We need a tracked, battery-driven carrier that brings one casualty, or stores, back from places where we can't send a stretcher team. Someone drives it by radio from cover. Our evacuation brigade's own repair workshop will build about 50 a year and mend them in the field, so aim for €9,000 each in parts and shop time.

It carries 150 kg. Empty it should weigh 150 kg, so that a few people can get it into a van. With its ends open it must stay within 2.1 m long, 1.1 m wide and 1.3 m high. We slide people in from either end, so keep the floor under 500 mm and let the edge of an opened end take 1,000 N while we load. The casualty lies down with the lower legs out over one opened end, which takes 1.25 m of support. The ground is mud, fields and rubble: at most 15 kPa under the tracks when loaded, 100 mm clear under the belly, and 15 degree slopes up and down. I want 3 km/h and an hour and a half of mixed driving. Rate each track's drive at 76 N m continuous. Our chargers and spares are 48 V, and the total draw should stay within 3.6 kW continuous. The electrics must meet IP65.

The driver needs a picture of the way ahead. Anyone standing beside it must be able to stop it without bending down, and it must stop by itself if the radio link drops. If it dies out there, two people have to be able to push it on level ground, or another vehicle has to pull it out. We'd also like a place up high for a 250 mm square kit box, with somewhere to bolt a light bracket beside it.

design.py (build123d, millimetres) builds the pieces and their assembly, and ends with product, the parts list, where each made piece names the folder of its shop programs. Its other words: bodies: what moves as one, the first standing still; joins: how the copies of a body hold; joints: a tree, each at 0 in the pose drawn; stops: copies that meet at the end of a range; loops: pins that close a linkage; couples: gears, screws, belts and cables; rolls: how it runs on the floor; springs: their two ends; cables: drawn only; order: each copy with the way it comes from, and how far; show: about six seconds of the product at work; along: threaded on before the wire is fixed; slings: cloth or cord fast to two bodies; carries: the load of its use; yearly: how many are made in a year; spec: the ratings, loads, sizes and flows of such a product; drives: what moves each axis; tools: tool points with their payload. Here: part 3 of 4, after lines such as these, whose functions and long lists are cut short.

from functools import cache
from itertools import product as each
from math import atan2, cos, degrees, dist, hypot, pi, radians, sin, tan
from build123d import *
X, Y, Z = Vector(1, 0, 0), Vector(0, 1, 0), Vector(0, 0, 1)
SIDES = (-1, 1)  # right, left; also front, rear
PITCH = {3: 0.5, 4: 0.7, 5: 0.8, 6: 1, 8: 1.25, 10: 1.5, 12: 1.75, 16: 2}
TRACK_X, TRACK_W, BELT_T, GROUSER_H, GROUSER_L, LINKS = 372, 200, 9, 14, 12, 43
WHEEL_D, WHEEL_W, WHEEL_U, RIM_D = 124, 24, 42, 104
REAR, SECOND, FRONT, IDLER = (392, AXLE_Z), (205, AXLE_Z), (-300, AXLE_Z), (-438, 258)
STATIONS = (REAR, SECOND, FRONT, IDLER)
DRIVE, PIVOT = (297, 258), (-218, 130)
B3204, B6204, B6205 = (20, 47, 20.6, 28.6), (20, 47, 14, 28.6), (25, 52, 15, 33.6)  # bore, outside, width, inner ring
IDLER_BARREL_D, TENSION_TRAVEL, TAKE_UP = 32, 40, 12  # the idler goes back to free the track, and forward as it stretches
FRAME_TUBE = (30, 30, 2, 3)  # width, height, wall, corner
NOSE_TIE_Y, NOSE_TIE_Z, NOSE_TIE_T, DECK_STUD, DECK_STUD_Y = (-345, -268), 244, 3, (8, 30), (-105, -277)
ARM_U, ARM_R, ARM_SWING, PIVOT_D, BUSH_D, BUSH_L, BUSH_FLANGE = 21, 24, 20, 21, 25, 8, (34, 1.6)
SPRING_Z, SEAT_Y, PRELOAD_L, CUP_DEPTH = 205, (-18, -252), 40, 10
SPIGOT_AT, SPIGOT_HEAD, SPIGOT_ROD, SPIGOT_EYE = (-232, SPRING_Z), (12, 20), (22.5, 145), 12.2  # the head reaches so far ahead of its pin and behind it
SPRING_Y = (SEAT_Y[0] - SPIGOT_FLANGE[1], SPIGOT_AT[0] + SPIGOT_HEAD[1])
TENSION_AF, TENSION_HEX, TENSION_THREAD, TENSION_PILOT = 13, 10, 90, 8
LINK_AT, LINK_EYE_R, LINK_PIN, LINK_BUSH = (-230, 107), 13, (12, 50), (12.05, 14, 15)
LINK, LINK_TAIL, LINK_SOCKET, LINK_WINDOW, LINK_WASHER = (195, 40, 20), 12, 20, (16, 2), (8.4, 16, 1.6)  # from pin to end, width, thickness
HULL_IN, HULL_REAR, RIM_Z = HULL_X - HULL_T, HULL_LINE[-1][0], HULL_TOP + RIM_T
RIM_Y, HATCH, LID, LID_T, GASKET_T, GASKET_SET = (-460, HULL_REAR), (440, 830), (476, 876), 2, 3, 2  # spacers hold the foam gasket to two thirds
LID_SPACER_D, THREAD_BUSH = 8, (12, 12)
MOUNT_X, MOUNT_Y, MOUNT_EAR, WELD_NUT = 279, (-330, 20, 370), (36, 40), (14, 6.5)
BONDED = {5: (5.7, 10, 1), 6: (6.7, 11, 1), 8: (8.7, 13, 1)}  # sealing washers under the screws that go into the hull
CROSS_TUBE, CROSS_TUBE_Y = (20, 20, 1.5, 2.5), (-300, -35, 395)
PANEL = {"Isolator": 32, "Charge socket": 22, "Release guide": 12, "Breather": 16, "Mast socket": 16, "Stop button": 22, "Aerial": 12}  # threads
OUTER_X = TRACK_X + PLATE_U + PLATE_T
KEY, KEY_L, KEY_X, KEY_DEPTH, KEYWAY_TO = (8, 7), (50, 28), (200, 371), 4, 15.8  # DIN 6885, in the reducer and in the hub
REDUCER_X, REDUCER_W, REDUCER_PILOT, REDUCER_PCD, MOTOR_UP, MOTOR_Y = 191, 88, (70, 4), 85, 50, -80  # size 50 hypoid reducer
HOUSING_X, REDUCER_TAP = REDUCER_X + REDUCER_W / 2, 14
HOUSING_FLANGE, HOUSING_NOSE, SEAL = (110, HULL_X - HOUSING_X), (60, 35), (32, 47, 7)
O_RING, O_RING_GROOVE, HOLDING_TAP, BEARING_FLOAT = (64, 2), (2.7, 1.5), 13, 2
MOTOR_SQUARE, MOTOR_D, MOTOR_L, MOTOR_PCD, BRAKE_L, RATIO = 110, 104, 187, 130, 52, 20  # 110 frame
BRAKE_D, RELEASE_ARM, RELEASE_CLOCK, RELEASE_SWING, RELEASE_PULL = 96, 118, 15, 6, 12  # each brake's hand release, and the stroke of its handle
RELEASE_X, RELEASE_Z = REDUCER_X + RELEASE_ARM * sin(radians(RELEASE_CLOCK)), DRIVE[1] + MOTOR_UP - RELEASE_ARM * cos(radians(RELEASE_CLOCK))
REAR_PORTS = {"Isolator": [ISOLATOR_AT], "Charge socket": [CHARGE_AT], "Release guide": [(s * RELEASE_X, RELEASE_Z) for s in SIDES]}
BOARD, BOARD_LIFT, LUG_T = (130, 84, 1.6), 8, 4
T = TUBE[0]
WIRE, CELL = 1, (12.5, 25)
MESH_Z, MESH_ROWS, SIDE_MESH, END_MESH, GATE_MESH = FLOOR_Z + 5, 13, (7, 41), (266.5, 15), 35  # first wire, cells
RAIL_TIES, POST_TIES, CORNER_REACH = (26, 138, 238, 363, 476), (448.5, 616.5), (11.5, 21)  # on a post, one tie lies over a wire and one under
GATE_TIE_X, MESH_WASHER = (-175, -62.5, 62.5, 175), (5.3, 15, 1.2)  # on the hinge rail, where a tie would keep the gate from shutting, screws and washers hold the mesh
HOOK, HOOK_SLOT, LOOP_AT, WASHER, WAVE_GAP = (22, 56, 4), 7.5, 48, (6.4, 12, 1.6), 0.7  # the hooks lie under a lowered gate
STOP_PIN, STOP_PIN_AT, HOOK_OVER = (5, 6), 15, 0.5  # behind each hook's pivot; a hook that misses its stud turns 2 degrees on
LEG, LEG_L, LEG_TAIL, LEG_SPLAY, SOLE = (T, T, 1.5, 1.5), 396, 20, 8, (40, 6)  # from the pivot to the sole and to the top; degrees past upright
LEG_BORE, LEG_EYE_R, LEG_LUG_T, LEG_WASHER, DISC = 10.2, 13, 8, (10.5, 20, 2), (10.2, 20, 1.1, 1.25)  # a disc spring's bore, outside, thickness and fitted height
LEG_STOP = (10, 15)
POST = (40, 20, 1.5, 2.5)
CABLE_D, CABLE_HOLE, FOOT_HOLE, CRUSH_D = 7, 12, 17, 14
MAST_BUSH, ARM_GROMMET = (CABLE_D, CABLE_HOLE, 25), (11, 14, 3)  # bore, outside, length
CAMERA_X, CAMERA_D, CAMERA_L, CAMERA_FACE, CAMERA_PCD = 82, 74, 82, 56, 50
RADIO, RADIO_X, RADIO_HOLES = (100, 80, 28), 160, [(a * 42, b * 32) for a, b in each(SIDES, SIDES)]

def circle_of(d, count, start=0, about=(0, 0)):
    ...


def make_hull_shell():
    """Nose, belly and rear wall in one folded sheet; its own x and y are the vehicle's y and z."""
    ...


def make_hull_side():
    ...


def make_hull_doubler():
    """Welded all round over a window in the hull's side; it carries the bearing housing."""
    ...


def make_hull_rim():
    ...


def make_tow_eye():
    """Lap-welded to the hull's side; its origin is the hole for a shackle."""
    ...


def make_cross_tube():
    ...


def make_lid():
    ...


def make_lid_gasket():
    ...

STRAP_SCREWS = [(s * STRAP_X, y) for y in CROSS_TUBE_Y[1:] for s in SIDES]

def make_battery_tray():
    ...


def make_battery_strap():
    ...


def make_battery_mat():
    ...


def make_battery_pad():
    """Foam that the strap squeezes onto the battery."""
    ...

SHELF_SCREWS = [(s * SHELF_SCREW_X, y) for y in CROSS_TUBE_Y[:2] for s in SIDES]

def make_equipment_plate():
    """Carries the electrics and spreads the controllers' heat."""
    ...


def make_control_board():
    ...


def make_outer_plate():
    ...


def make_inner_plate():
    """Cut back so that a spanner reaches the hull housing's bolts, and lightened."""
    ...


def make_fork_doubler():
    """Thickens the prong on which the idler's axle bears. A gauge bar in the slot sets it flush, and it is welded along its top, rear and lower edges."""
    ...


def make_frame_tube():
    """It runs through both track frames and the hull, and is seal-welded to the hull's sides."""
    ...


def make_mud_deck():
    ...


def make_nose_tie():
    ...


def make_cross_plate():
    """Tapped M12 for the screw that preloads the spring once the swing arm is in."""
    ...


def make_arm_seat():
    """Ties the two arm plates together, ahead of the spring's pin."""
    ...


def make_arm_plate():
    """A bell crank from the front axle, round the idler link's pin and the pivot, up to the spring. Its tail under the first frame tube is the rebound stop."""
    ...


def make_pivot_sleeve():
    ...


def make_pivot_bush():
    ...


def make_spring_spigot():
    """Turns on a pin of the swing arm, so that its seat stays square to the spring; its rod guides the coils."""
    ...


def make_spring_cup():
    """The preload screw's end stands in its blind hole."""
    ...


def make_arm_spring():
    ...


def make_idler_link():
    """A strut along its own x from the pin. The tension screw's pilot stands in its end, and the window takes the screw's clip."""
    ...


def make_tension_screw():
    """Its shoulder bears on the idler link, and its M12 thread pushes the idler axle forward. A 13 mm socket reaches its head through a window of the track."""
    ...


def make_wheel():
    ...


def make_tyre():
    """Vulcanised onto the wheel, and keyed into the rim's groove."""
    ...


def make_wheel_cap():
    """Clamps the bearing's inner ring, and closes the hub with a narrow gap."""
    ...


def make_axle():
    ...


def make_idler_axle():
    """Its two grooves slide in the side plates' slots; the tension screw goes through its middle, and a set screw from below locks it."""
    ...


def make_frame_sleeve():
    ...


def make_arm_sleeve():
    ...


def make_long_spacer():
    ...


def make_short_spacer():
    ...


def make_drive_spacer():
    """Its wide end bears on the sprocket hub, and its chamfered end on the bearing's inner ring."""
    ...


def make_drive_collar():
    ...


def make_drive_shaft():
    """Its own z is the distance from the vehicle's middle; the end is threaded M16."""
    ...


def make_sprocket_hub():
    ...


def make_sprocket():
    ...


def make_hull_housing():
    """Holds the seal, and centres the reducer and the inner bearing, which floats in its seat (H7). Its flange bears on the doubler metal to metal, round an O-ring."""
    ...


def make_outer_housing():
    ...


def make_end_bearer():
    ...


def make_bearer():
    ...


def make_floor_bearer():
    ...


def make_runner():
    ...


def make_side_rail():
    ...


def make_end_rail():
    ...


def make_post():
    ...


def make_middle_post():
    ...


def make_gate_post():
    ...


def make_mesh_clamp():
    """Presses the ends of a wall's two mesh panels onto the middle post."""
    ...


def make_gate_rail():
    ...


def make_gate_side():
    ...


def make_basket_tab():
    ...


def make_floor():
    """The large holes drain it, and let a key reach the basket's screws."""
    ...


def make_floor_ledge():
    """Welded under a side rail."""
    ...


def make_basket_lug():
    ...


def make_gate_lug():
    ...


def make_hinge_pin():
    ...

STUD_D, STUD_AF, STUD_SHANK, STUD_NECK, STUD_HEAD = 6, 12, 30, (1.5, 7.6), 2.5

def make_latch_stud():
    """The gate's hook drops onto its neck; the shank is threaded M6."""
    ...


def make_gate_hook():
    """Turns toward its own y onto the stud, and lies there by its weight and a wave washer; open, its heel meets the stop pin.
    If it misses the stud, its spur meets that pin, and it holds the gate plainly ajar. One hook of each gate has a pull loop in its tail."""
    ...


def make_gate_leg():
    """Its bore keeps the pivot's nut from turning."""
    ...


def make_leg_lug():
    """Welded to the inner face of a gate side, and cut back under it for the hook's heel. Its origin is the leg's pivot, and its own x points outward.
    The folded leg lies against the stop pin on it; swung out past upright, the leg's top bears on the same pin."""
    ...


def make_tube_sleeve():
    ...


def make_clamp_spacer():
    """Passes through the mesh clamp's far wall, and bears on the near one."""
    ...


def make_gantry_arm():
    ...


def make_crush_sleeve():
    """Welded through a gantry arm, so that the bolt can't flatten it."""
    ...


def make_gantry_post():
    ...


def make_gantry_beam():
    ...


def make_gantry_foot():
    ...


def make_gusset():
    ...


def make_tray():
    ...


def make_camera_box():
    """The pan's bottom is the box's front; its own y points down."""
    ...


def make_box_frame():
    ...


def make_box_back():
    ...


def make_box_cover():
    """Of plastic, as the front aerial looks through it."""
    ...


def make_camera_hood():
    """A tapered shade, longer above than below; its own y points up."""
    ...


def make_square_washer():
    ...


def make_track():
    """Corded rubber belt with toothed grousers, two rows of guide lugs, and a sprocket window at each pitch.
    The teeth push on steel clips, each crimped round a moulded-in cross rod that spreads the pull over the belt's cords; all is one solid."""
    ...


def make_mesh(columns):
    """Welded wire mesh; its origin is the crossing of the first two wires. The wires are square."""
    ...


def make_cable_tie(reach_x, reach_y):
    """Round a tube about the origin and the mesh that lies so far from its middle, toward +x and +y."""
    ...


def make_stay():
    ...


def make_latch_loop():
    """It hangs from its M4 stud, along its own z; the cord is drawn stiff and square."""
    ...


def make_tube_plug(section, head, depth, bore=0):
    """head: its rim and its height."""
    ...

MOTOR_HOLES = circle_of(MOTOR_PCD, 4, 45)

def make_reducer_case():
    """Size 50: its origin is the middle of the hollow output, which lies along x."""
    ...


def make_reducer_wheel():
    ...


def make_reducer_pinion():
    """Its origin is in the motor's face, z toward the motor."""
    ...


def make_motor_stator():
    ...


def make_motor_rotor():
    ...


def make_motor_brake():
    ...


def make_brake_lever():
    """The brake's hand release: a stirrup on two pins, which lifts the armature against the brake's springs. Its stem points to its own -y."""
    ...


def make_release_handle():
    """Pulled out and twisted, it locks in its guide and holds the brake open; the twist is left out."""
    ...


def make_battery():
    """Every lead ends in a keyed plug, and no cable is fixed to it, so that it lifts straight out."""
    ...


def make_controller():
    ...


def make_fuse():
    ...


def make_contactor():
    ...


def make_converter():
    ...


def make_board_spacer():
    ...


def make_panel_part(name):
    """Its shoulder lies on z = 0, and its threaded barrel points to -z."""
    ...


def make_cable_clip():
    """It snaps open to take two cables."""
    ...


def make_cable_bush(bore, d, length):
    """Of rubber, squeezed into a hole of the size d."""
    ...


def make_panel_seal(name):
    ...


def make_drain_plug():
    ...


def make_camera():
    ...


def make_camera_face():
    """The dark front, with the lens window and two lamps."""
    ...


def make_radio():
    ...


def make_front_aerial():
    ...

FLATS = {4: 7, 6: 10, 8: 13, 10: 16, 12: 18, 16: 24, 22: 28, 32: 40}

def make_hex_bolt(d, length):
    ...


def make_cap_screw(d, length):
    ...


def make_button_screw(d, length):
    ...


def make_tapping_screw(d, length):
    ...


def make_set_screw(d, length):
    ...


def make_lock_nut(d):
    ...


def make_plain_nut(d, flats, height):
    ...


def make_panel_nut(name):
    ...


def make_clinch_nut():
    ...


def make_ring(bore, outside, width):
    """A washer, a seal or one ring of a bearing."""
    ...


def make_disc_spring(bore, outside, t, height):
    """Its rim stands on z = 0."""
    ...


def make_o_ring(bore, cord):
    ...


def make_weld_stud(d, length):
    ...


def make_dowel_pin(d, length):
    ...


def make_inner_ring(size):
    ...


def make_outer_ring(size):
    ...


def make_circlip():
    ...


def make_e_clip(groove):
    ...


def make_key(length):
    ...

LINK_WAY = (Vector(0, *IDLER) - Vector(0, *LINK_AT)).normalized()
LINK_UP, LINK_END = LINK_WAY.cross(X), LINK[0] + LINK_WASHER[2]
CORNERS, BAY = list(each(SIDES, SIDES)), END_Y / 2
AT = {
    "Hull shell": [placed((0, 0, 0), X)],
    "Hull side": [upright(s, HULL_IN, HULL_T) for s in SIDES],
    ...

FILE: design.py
if __name__ == "__main__":
    assembly = Compound(children=[
        *[p * make_hull_shell() for p in AT["Hull shell"]],  # Hull shell
        *[p * make_hull_side() for p in AT["Hull side"]],  # Hull side
        *[p * make_hull_doubler() for p in AT["Hull doubler"]],  # Hull doubler
        *[p * make_hull_rim() for p in AT["Hull rim"]],  # Hull rim
        *[p * make_tow_eye() for p in AT["Tow eye"]],  # Tow eye
        *[p * make_cross_tube() for p in AT["Cross tube"]],  # Cross tube
        *[p * make_lid_gasket() for p in AT["Lid gasket"]],  # Lid gasket
        *[p * make_lid() for p in AT["Lid"]],  # Lid
        *[p * make_cap_screw(5, 10) for p in AT["Lid screw"]],  # Lid screw
        *[p * make_ring(5.3, LID_SPACER_D, GASKET_SET) for p in AT["Lid spacer"]],  # Lid spacer
        *[p * make_ring(*BONDED[5]) for p in AT["Lid washer"]],  # Lid washer
        *[p * make_ring(6, *THREAD_BUSH) for p in AT["Thread bush"]],  # Thread bush
        *[p * make_drain_plug() for p in AT["Drain plug"]],  # Drain plug
        *[p * make_hull_housing() for p in AT["Hull housing"]],  # Hull housing
        *[p * make_o_ring(*O_RING) for p in AT["Housing seal"]],  # Housing seal
        *[p * make_ring(*BONDED[6]) for p in AT["Holding washer"]],  # Holding washer
        *[p * make_hex_bolt(6, 16) for p in AT["Holding screw"]],  # Holding screw
        *[p * make_hex_bolt(8, 45) for p in AT["Housing screw"]],  # Housing screw
        *[p * make_ring(*BONDED[8]) for p in AT["Housing washer"]],  # Housing washer
        *[p * make_inner_ring(B6205) for p in AT["Hull bearing inner ring"]],  # Hull bearing inner ring
        *[p * make_outer_ring(B6205) for p in AT["Hull bearing outer ring"]],  # Hull bearing outer ring
        *[p * make_ring(*SEAL) for p in AT["Shaft seal"]],  # Shaft seal
        *[p * make_drive_shaft() for p in AT["Drive shaft"]],  # Drive shaft
        *[p * make_key(KEY_L[1]) for p in AT["Key"]],  # Key
        *[p * make_key(KEY_L[0]) for p in AT["Reducer key"]],  # Reducer key
        *[p * make_reducer_case() for p in AT["Reducer case"]],  # Reducer case
        *[p * make_reducer_wheel() for p in AT["Reducer wheel"]],  # Reducer wheel
        *[p * make_reducer_pinion() for p in AT["Reducer pinion"]],  # Reducer pinion
        *[p * make_motor_stator() for p in AT["Motor stator"]],  # Motor stator
        *[p * make_motor_rotor() for p in AT["Motor rotor"]],  # Motor rotor
        *[p * make_motor_brake() for p in AT["Motor brake"]],  # Motor brake
        *[p * make_brake_lever() for p in AT["Brake lever"]],  # Brake lever
        *[p * make_cap_screw(8, 25) for p in AT["Motor screw"]],  # Motor screw
        *[p * make_sprocket_hub() for p in AT["Sprocket hub"]],  # Sprocket hub
        *[p * make_sprocket() for p in AT["Sprocket"]],  # Sprocket
        *[p * make_cap_screw(8, 20) for p in AT["Sprocket screw"]],  # Sprocket screw
        *[p * make_drive_spacer() for p in AT["Drive spacer"]],  # Drive spacer
        *[p * make_outer_housing() for p in AT["Outer housing"]],  # Outer housing
        *[p * make_inner_ring(B6204) for p in AT["Outer bearing inner ring"]],  # Outer bearing inner ring
        *[p * make_outer_ring(B6204) for p in AT["Outer bearing outer ring"]],  # Outer bearing outer ring
        *[p * make_hex_bolt(6, 30) for p in AT["Outer housing screw"]],  # Outer housing screw
        *[p * make_lock_nut(6) for p in AT["Outer housing nut"]],  # Outer housing nut
        *[p * make_drive_collar() for p in AT["Drive collar"]],  # Drive collar
        *[p * make_ring(17, 30, 3) for p in AT["Shaft washer"]],  # Shaft washer
        *[p * make_lock_nut(16) for p in AT["Shaft nut"]],  # Shaft nut
        *[p * make_frame_tube() for p in AT["Frame tube"]],  # Frame tube
        *[p * make_tube_plug(FRAME_TUBE, (1, 4), 12) for p in AT["Tube plug"]],  # Tube plug
        *[p * make_inner_plate() for p in AT["Inner plate"]],  # Inner plate
        *[p * make_outer_plate() for p in AT["Outer plate"]],  # Outer plate
        *[p * make_fork_doubler() for p in AT["Fork doubler"]],  # Fork doubler
        *[p * make_mud_deck() for p in AT["Mud deck"]],  # Mud deck
        *[p * make_nose_tie() for p in AT["Nose tie"]],  # Nose tie
        *[p * make_weld_stud(*DECK_STUD) for p in AT["Deck stud"]],  # Deck stud
        *[p * make_plain_nut(8, FLATS[8], 6.8) for p in AT["Deck nut"]],  # Deck nut
        *[p * make_cross_plate() for p in AT["Cross plate"]],  # Cross plate
        *[p * make_hex_bolt(12, PRELOAD_L) for p in AT["Preload screw"]],  # Preload screw
        *[p * make_spring_cup() for p in AT["Spring cup"]],  # Spring cup
        *[p * make_set_screw(6, 10) for p in AT["Lock screw"]],  # Lock screw
        *[p * make_arm_plate() for p in AT["Arm plate"]],  # Arm plate
        *[p * make_arm_seat() for p in AT["Arm seat"]],  # Arm seat
        *[p * make_spring_spigot() for p in AT["Spring spigot"]],  # Spring spigot
        *[p * make_dowel_pin(*LINK_PIN) for p in AT["Spigot pin"]],  # Spigot pin
        *[p * make_arm_spring() for p in AT["Arm spring"]],  # Arm spring
        *[p * make_pivot_bush() for p in AT["Pivot bush"]],  # Pivot bush
        *[p * make_pivot_sleeve() for p in AT["Pivot sleeve"]],  # Pivot sleeve
        *[p * make_ring(17, 30, 3) for p in AT["Pivot washer"]],  # Pivot washer
        *[p * make_hex_bolt(16, 90) for p in AT["Pivot bolt"]],  # Pivot bolt
        *[p * make_lock_nut(16) for p in AT["Pivot nut"]],  # Pivot nut
        *[p * make_dowel_pin(*LINK_PIN) for p in AT["Link pin"]],  # Link pin
        *[p * make_idler_link() for p in AT["Idler link"]],  # Idler link
        *[p * make_ring(*LINK_BUSH) for p in AT["Link bush"]],  # Link bush
        *[p * make_ring(*LINK_WASHER) for p in AT["Link washer"]],  # Link washer
        *[p * make_tension_screw() for p in AT["Tension screw"]],  # Tension screw
        *[p * make_e_clip(6) for p in AT["Tension clip"]],  # Tension clip
        *[p * make_axle() for p in AT["Axle"]],  # Axle
        *[p * make_idler_axle() for p in AT["Idler axle"]],  # Idler axle
        *[p * make_frame_sleeve() for p in AT["Frame sleeve"]],  # Frame sleeve
        *[p * make_arm_sleeve() for p in AT["Arm sleeve"]],  # Arm sleeve
        *[p * make_long_spacer() for p in AT["Long spacer"]],  # Long spacer
        *[p * make_short_spacer() for p in AT["Short spacer"]],  # Short spacer
        *[p * make_wheel() for p in AT["Wheel"]],  # Wheel
        *[p * make_tyre() for p in AT["Tyre"]],  # Tyre
        *[p * make_inner_ring(B3204) for p in AT["Wheel bearing inner ring"]],  # Wheel bearing inner ring
        *[p * make_outer_ring(B3204) for p in AT["Wheel bearing outer ring"]],  # Wheel bearing outer ring
        *[p * make_circlip() for p in AT["Circlip"]],  # Circlip
        *[p * make_wheel_cap() for p in AT["Wheel cap"]],  # Wheel cap
        *[p * make_hex_bolt(10, 25) for p in AT["Axle bolt"]],  # Axle bolt
        *[p * make_track() for p in AT["Track"]],  # Track
        *[p * make_battery_tray() for p in AT["Battery tray"]],  # Battery tray
        *[p * make_battery_mat() for p in AT["Battery mat"]],  # Battery mat
        *[p * make_battery() for p in AT["Battery"]],  # Battery
        *[p * make_battery_pad() for p in AT["Battery pad"]],  # Battery pad
        *[p * make_cable_clip() for p in AT["Cable clip"]],  # Cable clip
        *[p * make_battery_strap() for p in AT["Battery strap"]],  # Battery strap
        *[p * make_cap_screw(6, 12) for p in AT["Strap screw"]],  # Strap screw
        *[p * make_equipment_plate() for p in AT["Equipment plate"]],  # Equipment plate
        *[p * make_cap_screw(6, 12) for p in AT["Plate screw"]],  # Plate screw
        *[p * make_controller() for p in AT["Motor controller"]],  # Motor controller
        *[p * make_fuse() for p in AT["Main fuse"]],  # Main fuse
        *[p * make_contactor() for p in AT["Contactor"]],  # Contactor
        *[p * make_converter() for p in AT["Converter"]],  # Converter
        *[p * make_cap_screw(4, 10) for p in AT["Unit screw"]],  # Unit screw
        *[p * make_board_spacer() for p in AT["Board spacer"]],  # Board spacer
        *[p * make_control_board() for p in AT["Control board"]],  # Control board
        *[p * make_cap_screw(3, 6) for p in AT["Board screw"]],  # Board screw
        *[p * make_panel_part("Stop button") for p in AT["Stop button"]],  # Stop button
        *[p * make_panel_part("Isolator") for p in AT["Isolator"]],  # Isolator
        *[p * make_panel_part("Charge socket") for p in AT["Charge socket"]],  # Charge socket
        *[p * make_panel_part("Mast socket") for p in AT["Mast socket"]],  # Mast socket
        *[p * make_panel_part("Breather") for p in AT["Breather"]],  # Breather
        *[p * make_panel_part("Release guide") for p in AT["Release guide"]],  # Release guide
        *[p * make_release_handle() for p in AT["Release handle"]],  # Release handle
        *[p * make_panel_part("Aerial") for p in AT["Aerial"]],  # Aerial
        *[p * make_panel_seal("Stop button") for p in AT["Stop button seal"]],  # Stop button seal
        *[p * make_panel_seal("Isolator") for p in AT["Isolator seal"]],  # Isolator seal
        *[p * make_panel_seal("Charge socket") for p in AT["Charge socket seal"]],  # Charge socket seal
        *[p * make_panel_seal("Mast socket") for p in AT["Mast socket seal"]],  # Mast socket seal
        *[p * make_panel_seal("Breather") for p in AT["Breather seal"]],  # Breather seal
        *[p * make_panel_seal("Release guide") for p in AT["Release guide seal"]],  # Release guide seal
        *[p * make_panel_seal("Aerial") for p in AT["Aerial seal"]],  # Aerial seal
        *[p * make_panel_nut("Stop button") for p in AT["Stop button nut"]],  # Stop button nut
        *[p * make_panel_nut("Isolator") for p in AT["Isolator nut"]],  # Isolator nut
        *[p * make_panel_nut("Charge socket") for p in AT["Charge socket nut"]],  # Charge socket nut
        *[p * make_panel_nut("Mast socket") for p in AT["Mast socket nut"]],  # Mast socket nut
        *[p * make_panel_nut("Breather") for p in AT["Breather nut"]],  # Breather nut
        *[p * make_panel_nut("Release guide") for p in AT["Release guide nut"]],  # Release guide nut
        *[p * make_panel_nut("Aerial") for p in AT["Aerial nut"]],  # Aerial nut
        *[p * make_runner() for p in AT["Runner"]],  # Runner
        *[p * make_basket_tab() for p in AT["Basket tab"]],  # Basket tab
        *[p * make_cap_screw(8, 20) for p in AT["Basket screw"]],  # Basket screw
        *[p * make_plain_nut(8, *WELD_NUT) for p in AT["Basket nut"]],  # Basket nut
        *[p * make_gantry_arm() for p in AT["Gantry arm"]],  # Gantry arm
        *[p * make_end_bearer() for p in AT["End bearer"]],  # End bearer
        *[p * make_bearer() for p in AT["Bearer"]],  # Bearer
        *[p * make_floor_bearer() for p in AT["Floor bearer"]],  # Floor bearer
        *[p * make_side_rail() for p in AT["Side rail"]],  # Side rail
        *[p * make_end_rail() for p in AT["End rail"]],  # End rail
        *[p * make_post() for p in AT["Post"]],  # Post
        *[p * make_middle_post() for p in AT["Middle post"]],  # Middle post
        *[p * make_gate_post() for p in AT["Gate post"]],  # Gate post
        *[p * make_floor_ledge() for p in AT["Floor ledge"]],  # Floor ledge
        *[p * make_floor() for p in AT["Floor"]],  # Floor
        *[p * make_tapping_screw(4.8, 13) for p in AT["Floor screw"]],  # Floor screw
        *[p * make_mesh(SIDE_MESH[1]) for p in AT["Side mesh"]],  # Side mesh
        *[p * make_mesh(END_MESH[1]) for p in AT["End mesh"]],  # End mesh
        *[p * make_cable_tie(T / 2 + WIRE, T / 2) for p in AT["Rail tie"]],  # Rail tie
        *[p * make_cable_tie(T / 2 + WIRE, T / 2) for p in AT["Post tie"]],  # Post tie
        *[p * make_cable_tie(T / 2 + WIRE, T / 2) for p in AT["End tie"]],  # End tie
        *[p * make_cable_tie(*CORNER_REACH) for p in AT["Corner tie"]],  # Corner tie
        *[p * make_mesh_clamp() for p in AT["Mesh clamp"]],  # Mesh clamp
        *[p * make_clamp_spacer() for p in AT["Clamp spacer"]],  # Clamp spacer
        *[p * make_tube_sleeve() for p in AT["Tube sleeve"]],  # Tube sleeve
        *[p * make_hex_bolt(6, 60) for p in AT["Clamp bolt"]],  # Clamp bolt
        *[p * make_lock_nut(6) for p in AT["Clamp nut"]],  # Clamp nut
        *[p * make_latch_stud() for p in AT["Latch stud"]],  # Latch stud
        *[p * make_lock_nut(6) for p in AT["Stud nut"]],  # Stud nut
        *[p * make_basket_lug() for p in AT["Basket lug"]],  # Basket lug
        *[p * make_gate_lug() for p in AT["Gate lug"]],  # Gate lug
        *[p * make_hinge_pin() for p in AT["Hinge pin"]],  # Hinge pin
        *[p * make_e_clip(8) for p in AT["Hinge clip"]],  # Hinge clip
        *[p * make_gate_rail() for p in AT["Gate rail"]],  # Gate rail
        *[p * make_gate_side() for p in AT["Gate side"]],  # Gate side
        *[p * make_mesh(GATE_MESH) for p in AT["Gate mesh"]],  # Gate mesh
        *[p * make_cable_tie(T / 2 + WIRE, T / 2) for p in AT["Gate tie"]],  # Gate tie
        *[p * make_ring(*MESH_WASHER) for p in AT["Mesh washer"]],  # Mesh washer
        *[p * make_tapping_screw(4.8, 13) for p in AT["Mesh screw"]],  # Mesh screw
        *[p * make_stay() for p in AT["Stay"]],  # Stay
        *[p * make_button_screw(6, 35) for p in AT["Post screw"]],  # Post screw
        *[p * make_lock_nut(6) for p in AT["Post nut"]],  # Post nut
        *[p * make_button_screw(6, 35) for p in AT["Gate screw"]],  # Gate screw
        *[p * make_lock_nut(6) for p in AT["Gate nut"]],  # Gate nut
        *[p * make_tube_sleeve() for p in AT["Gate sleeve"]],  # Gate sleeve
        *[p * make_weld_stud(*STOP_PIN) for p in AT["Stop pin"]],  # Stop pin
        *[p * make_button_screw(6, 35) for p in AT["Hook screw"]],  # Hook screw
        *[p * make_ring(*WASHER) for p in AT["Hook washer"]],  # Hook washer
        *[p * make_gate_hook() for p in AT["Gate hook"]],  # Gate hook
        *[p * make_ring(*WASHER[:2], 0.5) for p in AT["Wave washer"]],  # Wave washer
        *[p * make_lock_nut(6) for p in AT["Hook nut"]],  # Hook nut
        *[p * make_latch_loop() for p in AT["Latch loop"]],  # Latch loop
        *[p * make_leg_lug() for p in AT["Leg lug"]],  # Leg lug
        *[p * make_weld_stud(*LEG_STOP) for p in AT["Leg stop"]],  # Leg stop
        *[p * make_gate_leg() for p in AT["Gate leg"]],  # Gate leg
        *[p * make_tube_plug(LEG, ((SOLE[0] - T) / 2, SOLE[1]), 16) for p in AT["Leg foot"]],  # Leg foot
        *[p * make_plain_nut(10, FLATS[10], 8.4) for p in AT["Leg nut"]],  # Leg nut
        *[p * make_ring(*LEG_WASHER) for p in AT["Leg washer"]],  # Leg washer
        *[p * make_disc_spring(*DISC) for p in AT["Disc spring"]],  # Disc spring
        *[p * make_hex_bolt(10, 35) for p in AT["Leg bolt"]],  # Leg bolt
        *[p * make_crush_sleeve() for p in AT["Crush sleeve"]],  # Crush sleeve
        *[p * make_tube_plug(POST, (0, 2), 12, CABLE_D) for p in AT["Arm plug"]],  # Arm plug
        *[p * make_cable_bush(*ARM_GROMMET) for p in AT["Arm grommet"]],  # Arm grommet
        *[p * make_cable_bush(*MAST_BUSH) for p in AT["Mast bush"]],  # Mast bush
        *[p * make_gantry_foot() for p in AT["Gantry foot"]],  # Gantry foot
        *[p * make_cap_screw(8, 35) for p in AT["Gantry bolt"]],  # Gantry bolt
        *[p * make_lock_nut(8) for p in AT["Gantry nut"]],  # Gantry nut
        *[p * make_gantry_post() for p in AT["Gantry post"]],  # Gantry post
        *[p * make_gantry_beam() for p in AT["Gantry beam"]],  # Gantry beam
        *[p * make_tube_plug(POST, (0, 2), 4) for p in AT["Beam plug"]],  # Beam plug
        *[p * make_gusset() for p in AT["Gusset"]],  # Gusset
        *[p * make_tray() for p in AT["Tray"]],  # Tray
        *[p * make_square_washer() for p in AT["Square washer"]],  # Square washer
        *[p * make_hex_bolt(8, 16) for p in AT["Tray bolt"]],  # Tray bolt
        *[p * make_lock_nut(8) for p in AT["Tray nut"]],  # Tray nut
        *[p * make_camera_box() for p in AT["Camera box"]],  # Camera box
        *[p * make_clinch_nut() for p in AT["Clinch nut"]],  # Clinch nut
        *[p * make_box_cover() for p in AT["Box cover"]],  # Box cover
        *[p * make_front_aerial() for p in AT["Front aerial"]],  # Front aerial
        *[p * make_button_screw(4, 6) for p in AT["Cover screw"]],  # Cover screw
        *[p * make_box_frame() for p in AT["Box frame"]],  # Box frame
        *[p * make_box_back() for p in AT["Box back"]],  # Box back
        *[p * make_button_screw(4, 6) for p in AT["Back screw"]],  # Back screw
        *[p * make_radio() for p in AT["Radio"]],  # Radio
        *[p * make_button_screw(4, 8) for p in AT["Radio screw"]],  # Radio screw
        *[p * make_camera() for p in AT["Camera"]],  # Camera
        *[p * make_camera_face() for p in AT["Camera face"]],  # Camera face
        *[p * make_button_screw(4, 8) for p in AT["Camera screw"]],  # Camera screw
        *[p * make_camera_hood() for p in AT["Camera hood"]],  # Camera hood
        *[p * make_tapping_screw(4.2, 13) for p in AT["Hood screw"]],  # Hood screw
    ])


# ---------------------------------------------------------------- the product

HAND, END = ("right", "left"), ("front", "rear")
GREEN, OLIVE, ZINC, BLACK, DARK = "#4c7a48 paint", "#5d7346 paint", "zinc steel", "black rubber", "#454b58 paint"
S235, S355, AL6061, AL5052, FREE, V2A = "mild steel S235", "structural steel S355", "aluminium 6061-T6", "aluminium 5052-H32", "free-cutting steel 11SMnPb30", "stainless steel 303"


def every(*names):
    return [f"{name}-{i + 1}" for name in names for i in range(len(AT[name]))]


def share(k, *names, of=2):
    """The copies that belong to side, end, corner or wheel k."""
    return [c for name in names for c in every(name)[k * len(AT[name]) // of:(k + 1) * len(AT[name]) // of]]


def one(name, k, i=0, of=2):
    return share(k, name, of=of)[i]


def made(material, finish, *names):
    return {name: {"folder": name.lower().replace(" ", "_"), "material": material, "finish": finish} for name in names}


def standard(size, *names):
    return {name: {"bought": size} for name in names}


def unit(what, material, finish, grams, **more):
    return {"bought": what, "material": material, "finish": finish, "grams": grams, **more}


def thread(male, d, start, end, pitch=None):
    return {"male": male, "d": d, "pitch": pitch or PITCH[d], "from": list(start), "to": list(end)}


def tapped(points, d, depth):
    return [thread(False, d, (*p, 0), (*p, depth)) for p in points]


REDUCER = "hypoid gear reducer size 50, 20:1, 92 %, 100 N m at 3000 rpm in, 200 N m peak, hollow output 25 mm"
MOTOR = "brushless motor 48 V 1500 W 3000 rpm 4.8 N m with Hall sensors, thermistor and spring-applied brake 12 V 11 W 8 N m with hand release and its normally closed 5 A switch"
CAMERA = "outdoor camera 12 V 4 W IP67"
RELEASE = "twist-lock pull handle M12 IP67 with rod seal and 2 mm wire"
BEARINGS = {"Wheel": ("sealed double-row angular contact ball bearing 3204-2RS 20x47x20.6", 55, 105), "Outer": ("sealed ball bearing 6204-2RS 20x47x14", 36, 70), "Hull": ("sealed ball bearing 6205-2RS 25x52x15", 46, 82)}
PANEL_PARTS = {"Stop button": ("emergency stop button 22 mm IP67, normally closed, 12 V 6 A", "red plastic", 70), "Isolator": ("battery isolator switch 48 V 150 A IP67", "red plastic", 190),
               "Charge socket": ("charging socket 58 V 15 A IP67 with cap", "black plastic", 40), "Breather": ("pressure vent M16 IP67", "black plastic", 5), "Release guide": (RELEASE, "black plastic", 12),
               "Mast socket": ("keyed connector M16, 6 poles, 5 A, IP67: panel socket with its elbow plug", "black plastic", 45), "Aerial": ("upright dipole aerial 2.4 GHz on M12 elbow foot IP67", "black plastic", 25)}

PIECES = {
    **made(S235, OLIVE, "Hull shell", "Mud deck"),
    **made(S355, OLIVE, "Hull side", "Hull doubler", "Hull rim", "Tow eye", "Cross tube", "Frame tube", "Inner plate", "Outer plate", "Fork doubler", "Cross plate", "Nose tie"),
    **made(S355, "black paint", "Arm plate", "Arm seat", "Gate hook"),
    **made(S355, GREEN, "Runner", "End bearer", "Bearer", "Floor bearer", "Side rail", "End rail", "Post", "Middle post", "Gate post", "Gate rail", "Gate side", "Leg lug", "Gantry arm", "Gantry foot", "Gantry post", "Gantry beam", "Floor ledge"),
    **made(S235, GREEN, "Basket tab", "Basket lug", "Gate lug", "Tube sleeve", "Crush sleeve", "Gusset", "Tray", "Camera box", "Box frame", "Box back"),
    **made(AL5052, OLIVE, "Lid"),
    **made(AL5052, "aluminium", "Battery tray", "Battery strap"),
    **made(AL6061, "aluminium", "Floor", "Equipment plate", "Hull housing", "Wheel cap", "Idler link"),
    **made(AL6061, "#3f7a62 paint", "Outer housing"),
    **made(AL6061, DARK, "Wheel"),
    **made("aluminium 6063-T6", "#7d93b2 paint", "Mesh clamp"),
    **made("aluminium 6063-T6", OLIVE, "Gate leg"),
    **made("steel C45", ZINC, "Drive shaft", "Sprocket hub", "Axle", "Idler axle"),
    **made("wear steel 450 HB", "black paint", "Sprocket"),
    **made(FREE, ZINC, "Spring cup", "Frame sleeve", "Arm sleeve", "Long spacer", "Short spacer", "Drive spacer", "Drive collar"),
    **made(S235, ZINC, "Square washer", "Clamp spacer"),
    **made(V2A, "stainless steel", "Pivot sleeve", "Tension screw", "Hinge pin", "Latch stud"),
    **made("spring steel", "black paint", "Arm spring"),

    **made("acetal (POM)", "black plastic", "Pivot bush", "Spring spigot"),
    **made("rubber NR", "#363b45 rubber", "Tyre"),
    **made("rubber EPDM", BLACK, "Battery mat"),
    **made("foam", BLACK, "Lid gasket", "Battery pad"),  # closed-cell EPDM
    **made("ASA", "#4c7a48 plastic", "Box cover"),
    **made("ASA", "#7fa377 plastic", "Camera hood"),
    **made("FR4", "green plastic", "Control board"),

    **standard("ISO4762 M3x6", "Board screw"), **standard("ISO4762 M4x10", "Unit screw"), **standard("ISO4762 M5x10", "Lid screw"), **standard("ISO4762 M6x12", "Strap screw", "Plate screw"),
    **standard("ISO4762 M8x20", "Sprocket screw", "Basket screw"), **standard("ISO4762 M8x25", "Motor screw"), **standard("ISO4762 M8x35", "Gantry bolt"),
    **standard("ORING 64x2", "Housing seal"), **standard("ISO2338 12x50", "Link pin", "Spigot pin"), **standard("ISO7089 M8", "Link washer"), **standard("ISO4032 M8", "Deck nut"),
    **standard("ISO4017 M6x16", "Holding screw"), **standard("ISO4017 M8x45", "Housing screw"), **standard("ISO4017 M12x40", "Preload screw"),
    **standard("ISO4017 M6x30", "Outer housing screw"), **standard("ISO4017 M6x60", "Clamp bolt"), **standard("ISO4017 M8x16", "Tray bolt"),
    **standard("ISO4017 M10x25", "Axle bolt"), **standard("ISO4017 M16x90", "Pivot bolt"),
    **standard("ISO7380 M4x6", "Cover screw", "Back screw"), **standard("ISO7380 M4x8", "Radio screw", "Camera screw"), **standard("ISO7380 M6x35", "Post screw", "Gate screw", "Hook screw"),
    **standard("ISO7089 M6", "Hook washer"), **standard("DIN137 M6", "Wave washer"),
    **standard("ISO4017 M10x35", "Leg bolt"), **standard("ISO4032 M10", "Leg nut"), **standard("ISO7089 M10", "Leg washer"),
    **standard("TAPPING 4.8x13", "Floor screw", "Mesh screw"), **standard("TAPPING 4.2x13", "Hood screw"),
    **standard("ISO7040 M6", "Clamp nut", "Stud nut", "Post nut", "Gate nut", "Hook nut", "Outer housing nut"), **standard("ISO7040 M8", "Gantry nut", "Tray nut"),
    **standard("ISO7040 M16", "Shaft nut", "Pivot nut"),
    **standard("ISO7089 M16", "Shaft washer", "Pivot washer"), **standard("DIN6799 8", "Hinge clip"), **standard("DIN6799 6", "Tension clip"),
    **standard("CLINCH M4", "Clinch nut"),

    "Track": unit("corded rubber track 200 x 52.6 x 43 with cross rods and steel drive clips", "rubber NR", "#2f333b rubber", 8000),
    **{f"{place} bearing {ring} ring": unit(what, "bearing steel 100Cr6", "steel", g) for place, (what, *grams) in BEARINGS.items() for ring, g in zip(("inner", "outer"), grams)},
    "Link bush": unit("PTFE-lined wrapped bush ISO 3547 12x14x15", "phosphor bronze", "bronze", 5),
    "Key": unit("parallel key DIN 6885 A 8x7x28", "steel C45", "steel", 13),
    "Reducer key": unit("parallel key DIN 6885 A 8x7x50", "steel C45", "steel", 21),
    "Circlip": unit("circlip DIN 472 47x1.75", "spring steel", "blackened steel", 7, flexible=True),
    "Shaft seal": unit("double-lip shaft seal 32x47x7", "rubber NBR", BLACK, 12),
    "Tube plug": unit("ribbed tube plug 30x30", "LDPE", "#555c66 plastic", 7),
    "Beam plug": unit("shallow tube plug 40x20", "LDPE", "black plastic", 2),
    "Arm plug": unit("rubber tube plug 40x20 with 7 mm cable grip", "rubber EPDM", BLACK, 4),
    "Drain plug": unit("rubber blanking grommet 16 mm", "rubber EPDM", BLACK, 2),
    "Reducer case": unit(REDUCER, "aluminium A380", "#4f7fb0 paint", 2300, threads=[thread(False, 8, (s * REDUCER_W / 2, *p), (s * (REDUCER_W / 2 - REDUCER_TAP), *p)) for s, p in each(SIDES, circle_of(REDUCER_PCD, 4, 45))]
                         + [thread(False, 8, (x, MOTOR_Y, MOTOR_UP + z), (x, MOTOR_Y + 12, MOTOR_UP + z)) for x, z in MOTOR_HOLES]),
    "Reducer wheel": unit(REDUCER, "case-hardening steel 16MnCr5", "steel", 1250),
    "Reducer pinion": unit(REDUCER, "case-hardening steel 16MnCr5", "steel", 550),
    "Motor stator": unit(MOTOR, "aluminium A380", "black paint", 4100),
    "Motor rotor": unit(MOTOR, "steel C45", "steel", 1700),
    "Motor brake": unit(MOTOR, S235, "dark grey paint", 1000),
    "Brake lever": unit(MOTOR, S235, ZINC, 95),
    "Release handle": unit(RELEASE, "stainless steel 304", "red paint", 45),
    "Battery": unit("lithium-ion battery pack 48 V 40 Ah 100 A with protection board, thermistor and keyed plugs", "ABS V0", "#2c4f8a plastic", 14500),
    "Motor controller": unit("brushless motor controller 48 V 40 A, 80 A peak", "aluminium A380", "aluminium", 950),
    "Main fuse": unit("fuse 58 V 100 A in bolt-down holder", "PBT-GF30 V0", "black plastic", 90),
    "Contactor": unit("sealed contactor 48 V 150 A with precharge resistor, coil 12 V 6 W", "PBT-GF30 V0", "black plastic", 380),
    "Converter": unit("fused DC-DC converter 48 V to 12 V 10 A", "aluminium A380", "aluminium", 280),
    "Board spacer": unit("hexagon spacer M3x8 male-female", "brass C360", "brass", 2, threads=[thread(True, 3, (0, 0, 0), (0, 0, -5)), thread(False, 3, (0, 0, BOARD_LIFT), (0, 0, BOARD_LIFT - 6))]),
    **{name: unit(what, "PA6", finish, grams, threads=[thread(True, PANEL[name], (0, 0, 0), (0, 0, -12), 1.5)]) for name, (what, finish, grams) in PANEL_PARTS.items()},
    **{name + " nut": unit(f"panel nut M{d}x1.5", "PA6", "black plastic", 3, threads=[thread(False, d, (0, 0, 0), (0, 0, 5), 1.5)]) for name, d in PANEL.items()},
    **{name + " seal": unit(f"flat sealing washer M{d}", "rubber EPDM", BLACK, 1) for name, d in PANEL.items()},
    **{name + " washer": unit(f"bonded sealing washer M{d}, steel ring with NBR lip", S235, ZINC, grams) for name, d, grams in (("Lid", 5, 0.4), ("Holding", 6, 0.5), ("Housing", 8, 0.6))},  # the lip is left out
    "Lid spacer": unit("spacer 5.3 x 8 x 2", "stainless steel 304", "stainless steel", 0.5),
    "Thread bush": unit("weld-in threaded bush M6, 12 x 12", S235, "steel", 8, threads=tapped([(0, 0)], 6, THREAD_BUSH[1])),
    "Stop pin": unit("weld pin ISO 13918 UT 5 x 6", S235, GREEN, 1),
    "Leg stop": unit("weld pin ISO 13918 UD 10 x 15", S235, GREEN, 9),
    "Leg foot": unit("ribbed tube foot 20x20 with sole 40 x 40", "PA6", "black plastic", 13),
    "Disc spring": unit("disc spring DIN 2093 A 20 x 10.2 x 1.1, 1.55 high when free", "stainless spring steel 301", "stainless steel", 2),  # pressed 0.3 flatter, it gives 1250 N
    "Deck stud": unit("weld stud ISO 13918 PT M8 x 30", S235, ZINC, 11, threads=[thread(True, 8, (0, 0, 0), (0, 0, DECK_STUD[1]))]),
    "Basket nut": unit("weld nut DIN 929 M8", S235, OLIVE, 5, threads=tapped([(0, 0)], 8, WELD_NUT[1])),
    "Lock screw": unit("brass-tipped set screw M6x10", "stainless steel 304", "stainless steel", 2, threads=[thread(True, 6, (0, 0, 0), (0, 0, -10))]),
    "Cable clip": unit("self-adhesive twin cable clip 8 mm", "PA6", "black plastic", 3),
    "Mast bush": unit("rubber cable bush 7 x 12 x 25", "rubber EPDM", BLACK, 3),
    "Arm grommet": unit("open rubber grommet 11 x 14", "rubber EPDM", BLACK, 1),
    "Side mesh": unit("galvanised welded wire mesh 12.5 x 25 x 1, panel 515 x 325", "galvanised steel DX51D", ZINC, 130),
    "End mesh": unit("galvanised welded wire mesh 12.5 x 25 x 1, panel 190 x 325", "galvanised steel DX51D", ZINC, 50),
    "Gate mesh": unit("galvanised welded wire mesh 12.5 x 25 x 1, panel 440 x 325", "galvanised steel DX51D", ZINC, 112),
    **{name + " tie": unit("cable tie 4.6 x 160", "PA6", "black plastic", 1, flexible=True) for name in ("Rail", "Post", "End", "Gate")},
    "Mesh washer": unit("large washer ISO 7093 M5, 5.3 x 15 x 1.2, black zinc", S235, "blackened steel", 1.4),
    "Corner tie": unit("cable tie 4.6 x 200", "PA6", "black plastic", 1, flexible=True),
    "Stay": unit("braided cord sling 4 mm with aramid core, polyester cover and swaged eyes, breaking load 5 kN", "polyester rope", "#e4e6e8 plastic", 25),  # the eyes are stainless steel
    "Latch loop": unit("braided cord pull loop 3 mm with swaged M4 stud", "polyester rope", "#e4e6e8 plastic", 6, threads=[thread(True, 4, (0, 0, 0), (0, 0, -HOOK[2]))]),
    "Camera": unit(CAMERA, "aluminium A380", "white paint", 380, threads=tapped(circle_of(CAMERA_PCD, 3), 4, 10)),
    "Camera face": unit(CAMERA, "glass", "#1c2433 plastic", 20),
    "Radio": unit("radio control and video link 12 V 8 W IP67 with two aerial inputs", AL6061, "black paint", 220, threads=tapped(RADIO_HOLES, 4, 10)),
    "Front aerial": unit("self-adhesive sealed patch aerial 2.4 GHz 56 x 56 IP67", "ASA", "white plastic", 25),
}
PIECES["Gate sleeve"] = PIECES["Tube sleeve"]
PIECES["Tension screw"]["threads"] = [thread(True, 12, (0, 0, 0), (0, 0, TENSION_THREAD))]
PIECES["Latch stud"]["threads"] = [thread(True, STUD_D, (0, 0, -STUD_SHANK), (0, 0, -3))]
PIECES["Idler axle"]["threads"] = [thread(False, 12, (-IDLER_BARREL_D / 2, 0, 0), (IDLER_BARREL_D / 2, 0, 0))]


def joined(how, these, those):
    return [[a, b, how] for a in these for b in those]


def paired(how, a, b):
    return [[p, q, how] for p, q in zip(every(a), every(b))]


def put(copies, way=Z, travel=400):
    return {"put": [copies] if isinstance(copies, str) else copies, "from": list(way), "travel": travel}


def put_by(copies, *moves):
    return {"put": [copies] if isinstance(copies, str) else copies, "path": [list(m) for m in moves]}


def group(name, first, *steps):
    return {"group": name, "steps": [{"put": first if isinstance(first, list) else [first]}, *steps]}


def wheel_name(j):
    return f"{HAND[j // 8]} {('rear', 'second', 'front', 'idler')[j // 2 % 4]} wheel {'ab'[j % 2]}"


bodies, joints, couples, stops, springs, slings, drives, loops = {"frame": []}, [], [], [], [], [], [], []

# Welds are MAG fillets, ground flush where they show or bear; the stop pins and deck studs are stud-welded. Machine screws without a lock nut go in with medium thread locker.
# Pad, lid gasket, clips and front aerial are self-adhesive, and each sealing washer is captive on its screw. The tube plugs' ribs and the shaft seals' rubber oversize aren't drawn
joins = (joined("weld", ["Hull shell-1"], every("Hull side", "Hull rim")) + joined("weld", ["Hull rim-1"], every("Hull side", "Basket nut")) + paired("weld", "Hull side", "Tow eye") + paired("weld", "Hull side", "Hull doubler")
         + joined("weld", every("Hull side"), every("Cross tube", "Frame tube")) + joined("snap", ["Drain plug-1"], ["Hull shell-1"])
         + [[bush, f"Cross tube-{CROSS_TUBE_Y.index(y) + 1}", "weld"] for bush, (_, y) in zip(every("Thread bush"), STRAP_SCREWS + SHELF_SCREWS)]
         + paired("glue", "Battery pad", "Battery") + joined("glue", every("Battery mat", "Cable clip"), ["Battery tray-1"]) + paired("glue", "Lid gasket", "Lid") + joined("press", every("Lid spacer"), ["Lid gasket-1"])
         + paired("overmould", "Tyre", "Wheel") + paired("press", "Wheel bearing outer ring", "Wheel") + paired("snap", "Circlip", "Wheel")
         + paired("press", "Shaft seal", "Hull housing") + paired("press", "Hull bearing inner ring", "Drive shaft") + paired("press", "Outer bearing outer ring", "Outer housing")
         + paired("press", "Pivot bush", "Arm plate") + paired("snap", "Tension clip", "Tension screw") + paired("snap", "Hinge clip", "Hinge pin") + paired("press", "Leg foot", "Gate leg")
         + joined("weld", every("Runner"), every("End bearer", "Bearer", "Floor bearer")) + joined("weld", every("Gantry arm"), ["End bearer-2", "Floor bearer-2"])
         + joined("weld", every("Side rail")[:2], every("Bearer")) + paired("weld", "Gantry foot", "Gantry post") + paired("weld", "Gusset", "Gantry post")
         + joined("weld", ["Gantry beam-1"], every("Gantry post", "Gusset", "Tray", "Camera box")) + joined("weld", ["Box frame-1"], ["Camera box-1"]) + joined("press", every("Clinch nut"), ["Camera box-1"])
         + joined("press", every("Arm plug", "Arm grommet"), ["Gantry arm-2"]) + joined("press", every("Mast bush", "Beam plug"), ["Gantry beam-1"]) + paired("glue", "Front aerial", "Box cover"))

for k, (s, e) in enumerate(CORNERS):
    side_rails, end_rails = every("Side rail")[k // 2::2], every("End rail")[k::4]
    corner_post, bay_post, gate_post = every("Post")[k], every("Post")[4 + k], every("Gate post")[k]
    side_mesh, end_ties = every("Side mesh")[k], share(k, "End tie", of=4)
    joins += [[a, b, "weld"] for a, b in zip(side_rails, end_rails)] + joined("weld", end_rails, [corner_post, gate_post]) + joined("weld", side_rails, [bay_post])
    joins += joined("weld", end_rails[:1], [every("End bearer")[k % 2]]) + joined("weld", every("Tube sleeve")[4 + k::4], [gate_post]) + joined("weld", [every("Tube sleeve")[k]], [every("Middle post")[k // 2]])
    joins += joined("tie", share(k, "Rail tie", of=4), side_rails[1:]) + joined("tie", share(k, "Post tie", of=4), [bay_post])
    joins += joined("tie", share(k, "Corner tie", of=4), [corner_post, side_mesh]) + joined("tie", end_ties[:1], end_rails[1:]) + joined("tie", end_ties[1:], [gate_post])

track_frames = []
for k, s in enumerate(SIDES):
    for w, name, doubler in zip(SIDES, ("Inner plate", "Outer plate"), share(k, "Fork doubler")):
        plate = f"{HAND[k]} {name.lower()}"
        joins += [[doubler, one(name, k), "weld"]]
        track_frames += [group(plate, one(name, k), put(doubler, X * (-s * w), 30)), put("@" + plate, X * s, 100)]
        if name == "Inner plate":
            track_frames += [put(share(k, "Cross plate", "Nose tie", "Mud deck"), X * s, 100)]

order = [group("hull", "Hull shell-1", *[put(share(k, n), X * s, 50) for k, s in enumerate(SIDES) for n in ("Hull side", "Hull doubler", "Tow eye")], put(every("Frame tube"), X, 2 * OUTER_X),
               put(every("Cross tube")), put(every("Thread bush")), put("Hull rim-1", Z, 50), *[put(share(k, "Basket nut"), X * s, 60) for k, s in enumerate(SIDES)],
               *track_frames, put(every("Deck stud"), Z, 200)),
         {"put": ["@hull"]}, put("Drain plug-1", -Z, 30), put(every("Deck nut"), Z, 200), put([c for name in REAR_PORTS for c in every(name + " seal")], Y, 70), put(every(*REAR_PORTS, "Release handle"), Y, 110),
         *[put_by(name + " nut-1", -Y * 60, Z * 250) for name in ("Isolator", "Charge socket")]]

for k, s in enumerate(SIDES):
    hand, out, x, port = HAND[k], X * s, s * TRACK_X, ("Breather", "Mast socket")[k]
    sprocket, rotor, arm, spigot, link, idler, screw, tensioner, lever, handle = (
        f"{hand} {n}" for n in ("sprocket", "rotor", "swing arm", "spring spigot", "idler link", "idler", "tension screw", "tensioner", "brake lever", "brake release"))
    plates, station = share(k, "Inner plate", "Outer plate"), lambda i: share(4 * k + i, "Wheel bearing inner ring", "Wheel cap", "Axle bolt", of=8)
    bodies[sprocket] = share(k, "Drive shaft", "Key", "Reducer key", "Reducer wheel", "Hull bearing inner ring", "Sprocket hub", "Sprocket", "Sprocket screw", "Drive spacer", "Outer bearing inner ring", "Drive collar", "Shaft washer", "Shaft nut")
    bodies[rotor] = share(k, "Motor rotor", "Reducer pinion")
    bodies[arm] = share(k, "Arm plate", "Arm seat", "Pivot bush", "Arm sleeve", "Long spacer", "Link pin", "Spigot pin") + station(2) + [one("Axle", k, 2)]
    bodies[spigot] = share(k, "Spring spigot")
    bodies[link] = share(k, "Idler link", "Link bush", "Link washer")
    bodies[idler] = share(k, "Idler axle", "Lock screw") + station(3)
    bodies[screw] = share(k, "Tension screw", "Tension clip")
    bodies[lever], bodies[handle] = share(k, "Brake lever"), share(k, "Release handle")
    stroke, stirrup = [round(dist(LINK_AT, IDLER) - dist(LINK_AT, (IDLER[0] + v, IDLER[1])), 1) for v in (-TAKE_UP, TENSION_TRAVEL)], Plane(AT["Brake lever"][k])
    joints += [{"name": f"{hand} track", "type": "hinge", "on": "frame", "moves": sprocket, "at": [x, *DRIVE], "axis": [1, 0, 0]},
               {"name": f"{hand} motor", "type": "hinge", "on": "frame", "moves": rotor, "at": [s * REDUCER_X, DRIVE[0] + MOTOR_Y, DRIVE[1] + MOTOR_UP], "axis": [0, 1, 0]},
               {"name": arm, "type": "hinge", "on": "frame", "moves": arm, "at": [x, *PIVOT], "axis": [-1, 0, 0], "range": [0, ARM_SWING], "holds_by": "load"},
               {"name": spigot, "type": "hinge", "on": arm, "moves": spigot, "at": [x, *SPIGOT_AT], "axis": [1, 0, 0]},
               {"name": link, "type": "hinge", "on": arm, "moves": link, "at": [x, *LINK_AT], "axis": [1, 0, 0]},
               {"name": screw, "type": "hinge", "on": link, "moves": screw, "at": [x, *IDLER], "axis": list(LINK_WAY), "range": [round(v / PITCH[12] * 360) for v in stroke], "after": {arm: 0},
                "holds_by": share(k, "Lock screw", "Tension screw")},
               {"name": tensioner, "type": "slide", "on": link, "moves": idler, "at": [x, *IDLER], "axis": list(-LINK_WAY), "range": stroke, "after": {arm: 0}},
               {"name": handle, "type": "slide", "on": "frame", "moves": handle, "at": [s * RELEASE_X, HULL_REAR, RELEASE_Z], "axis": [0, 1, 0], "range": [0, RELEASE_PULL],
                "holds_by": share(k, "Release guide", "Release handle")},
               {"name": lever, "type": "hinge", "on": "frame", "moves": lever, "at": list(stirrup.origin), "axis": list(stirrup.x_dir), "range": [0, RELEASE_SWING]}]
    loops += [{"between": ["frame", idler], "type": "slot", "at": [x, *IDLER], "axis": [1, 0, 0], "along": [0, 1, 0]},
              {"between": [spigot, "frame"], "type": "slot", "at": [x, SPRING_Y[0], SPRING_Z], "axis": [1, 0, 0], "along": [0, 1, 0]}]  # the spigot's rod slides in the last coils, which the cup centres
    couples += [{"follows": f"{hand} motor", "drive": f"{hand} track", "ratio": RATIO, "between": share(k, "Reducer pinion", "Reducer wheel"), "unit": True},
                {"follows": tensioner, "drive": screw, "ratio": PITCH[12] / 360, "between": share(k, "Idler axle", "Tension screw")},
                {"follows": lever, "drive": handle, "ratio": RELEASE_SWING / RELEASE_PULL, "cable": True}]
    # 4.8 N m x 20 at 92 % gives 88 N m at full speed (3.8 km/h), and the reducer bears 100. The controller's limit is 150 N m, the brake holds 160, and the reducer bears 200 for seconds.
    # With the load, a skid turn takes 45 N m and a 15 degree climb 37. With the brakes released the reducers run backward, and some 350 N pushes the loaded carrier on the level.
    drives += [{"joint": f"{hand} track", "by": share(k, "Motor stator", "Motor rotor"), "rated": 76, "peak": 150, "speed": 900, "brake": True}]
    stops += [{"joint": arm, "at": 0, "between": [one("Arm plate", k), "Frame tube-4"]}, {"joint": arm, "at": ARM_SWING, "between": [one("Long spacer", k, k), plates[1]]}]
    stops += [{"joint": tensioner, "at": stroke[1], "between": [one("Idler axle", k), plates[1]]}]
    stops += [{"joint": handle, "at": at, "between": share(k, "Release handle", "Release guide")} for at in (0, RELEASE_PULL)]
    springs += [{"copy": one("Arm spring", k), "from": ["frame", [x, SPRING_Y[0], SPRING_Z]], "to": [spigot, [x, SPRING_Y[1], SPRING_Z]]}]
    joins += joined("weld", every("Frame tube"), plates) + joined("weld", plates, share(k, "Mud deck", "Cross plate", "Nose tie")) + joined("weld", share(k, "Arm plate"), share(k, "Arm seat"))
    joins += [[a, b, "weld"] for a, b in zip(share(k, "Deck stud"), share(k, "Mud deck", "Nose tie"))] + [[a, b, "press"] for a, b in zip(share(k, "Tube plug"), every("Frame tube"))]
    joins += joined("press", share(k, "Key", "Reducer key"), share(k, "Drive shaft")) + joined("press", share(k, "Link pin", "Spigot pin"), share(k, "Arm plate")) + joined("press", share(k, "Link bush"), share(k, "Idler link"))
    joins += joined("weld", share(k, "Crush sleeve"), share(k, "Gantry arm")) + joined("weld", share(k, "Basket tab"), share(k, "Runner")) + joined("weld", share(k, "Middle post"), every("Side rail")[k::2])
    joins += joined("weld", share(k, "Floor ledge"), [every("Side rail")[k]])

    road_wheels, idler_wheels = [], []
    for j in range(8 * k, 8 * k + 8):
        name, i, way = wheel_name(j), j // 2 % 4, X * SIDES[j % 2]
        wheel, tyre, inner, outer, clip, cap, bolt = share(j, "Wheel", "Tyre", "Wheel bearing inner ring", "Wheel bearing outer ring", "Circlip", "Wheel cap", "Axle bolt", of=16)
        bodies[name] = [wheel, tyre, outer, clip]
        joints += [{"name": name, "type": "hinge", "on": ("frame", "frame", arm, idler)[i], "moves": name, "at": [x + way.X * (WHEEL_U + WHEEL_W / 2), *STATIONS[i]], "axis": [1, 0, 0]}]
        couples += [{"follows": name, "drive": f"{hand} track", "between": [tyre, one("Sprocket", k)], "belt": one("Track", k)}]
        (idler_wheels if i == 3 else road_wheels).extend([group(name, wheel, {"put": [tyre], "in_place": "poured"}, put([inner, outer], -way, 40), put(clip, -way, 30)), put_by("@" + name, way * 28, -Z * 150), put(cap, way, 60), put(bolt, way, 70)])  # 30 N m, on the aluminium cap

    order += [
        put(port + " seal-1", out, 60), put(port + "-1", out, 80), put_by(port + " nut-1", -out * 25, -Y * 60, -out * 50, Z * 100), put_by(one("Release guide nut", k), -Y * 45, -out * 80, -Y * 30, Z * 250), put(share(k, "Tube plug"), out, 30),
        group(link, one("Idler link", k), *[put(bush, X * w, 30) for bush, w in zip(share(k, "Link bush"), SIDES)]),
        group(arm, one("Arm plate", k), put(share(k, "Arm seat"), X, 30), put(one("Arm plate", k, 1), X, 30), *[put(bush, X * w, 30) for bush, w in zip(share(k, "Pivot bush"), SIDES)],
              put(share(k, "Pivot sleeve"), out, 70), put(share(k, "Spring spigot"), Y, 120), put(share(k, "Spigot pin"), out, 60), put("@" + link, -LINK_UP, 100), put(share(k, "Link pin"), out, 60)),
        # The arm goes in with the spring slack. A socket on an extension, from behind between the plates, then runs the preload screw home, which compresses the spring by 16.
        put(share(k, "Spring cup"), -Y, 550), put(share(k, "Arm spring"), -Y, 550), put("@" + arm, -Y, 490),
        *[put(washer, -Z, 150) for washer in share(k, "Pivot washer")], put(share(k, "Pivot bolt"), out, 130), put_by(share(k, "Pivot nut"), -out * 30, -Z * 150),  # 45 N m, on the sleeve
        put_by(share(k, "Preload screw"), Y * 45, -Z * 200),
        group(f"{hand} housing", one("Hull housing", k), put(share(k, "Shaft seal"), out, 30), put(share(k, "Housing seal"), out, 30)),
        put_by(f"@{hand} housing", -out * 130, Z * 300), *[put_by(share(k, n), out * 30, Z * 200) for n in ("Holding washer", "Holding screw")],
        group(f"{hand} sprocket and hub", one("Sprocket hub", k), put(share(k, "Sprocket"), out, 50), put(share(k, "Sprocket screw"), out, 50)), put(f"@{hand} sprocket and hub", Z, 220),
        # The inner bearing is pressed onto the shaft on the bench, and slides into its seat with it. The outer bearing alone locates the shaft, and its housing is bolted tight once it sits on it.
        group(f"{hand} shaft", one("Drive shaft", k), put(share(k, "Hull bearing inner ring", "Hull bearing outer ring"), -out, 100), put(share(k, "Key", "Reducer key"), Y, 30)),
        put_by(f"@{hand} shaft", -out * 245, Z * 300), put(share(k, "Drive spacer"), out, 90),
        group(f"{hand} outer bearing", one("Outer housing", k), put(share(k, "Outer bearing inner ring", "Outer bearing outer ring"), -out, 30)), put(f"@{hand} outer bearing", out, 80),
        *[put(nut, way, 250) for nut, way in zip(share(k, "Outer housing nut"), (Z, Z, -Z))], put(share(k, "Outer housing screw"), out, 80), *[put(share(k, n), out, 60) for n in ("Drive collar", "Shaft washer", "Shaft nut")],  # 100 N m, on the shaft nut
        group(f"{hand} gear motor", share(k, "Reducer case", "Reducer wheel", "Reducer pinion"), put(share(k, "Motor stator", "Motor rotor", "Motor brake", "Brake lever"), -Y, 60), put(share(k, "Motor screw"), -Y, 260)),
        put_by(f"@{hand} gear motor", -out * 120, Z * 300), *[put_by(share(k, n), out * 50, Z * 200) for n in ("Housing washer", "Housing screw")],
        put(share(k, "Frame sleeve", "Arm sleeve"), -Z, 80), put(share(k, "Axle"), out, 140),
        *[put_by(share(k, "Short spacer")[w::2] + [one("Long spacer", k, w)], X * SIDES[w] * 40, -Z * 80) for w in (0, 1)], *road_wheels, put(share(k, "Link washer"), LINK_WAY, 200),
        group(idler, one("Idler axle", k), *idler_wheels), put("@" + idler, -Y, 170), put(share(k, "Tension screw"), LINK_WAY, 160), put(share(k, "Tension clip", "Lock screw"), -LINK_UP, 160),
        {"put": share(k, "Track"), "in_place": "wound"}]  # an endless belt: it goes on from the side, with the idler back and the outer wheels off

gates, hooks, legs = [], [], []  # the lock nuts of the stays are only run up, so that the eyes can swivel
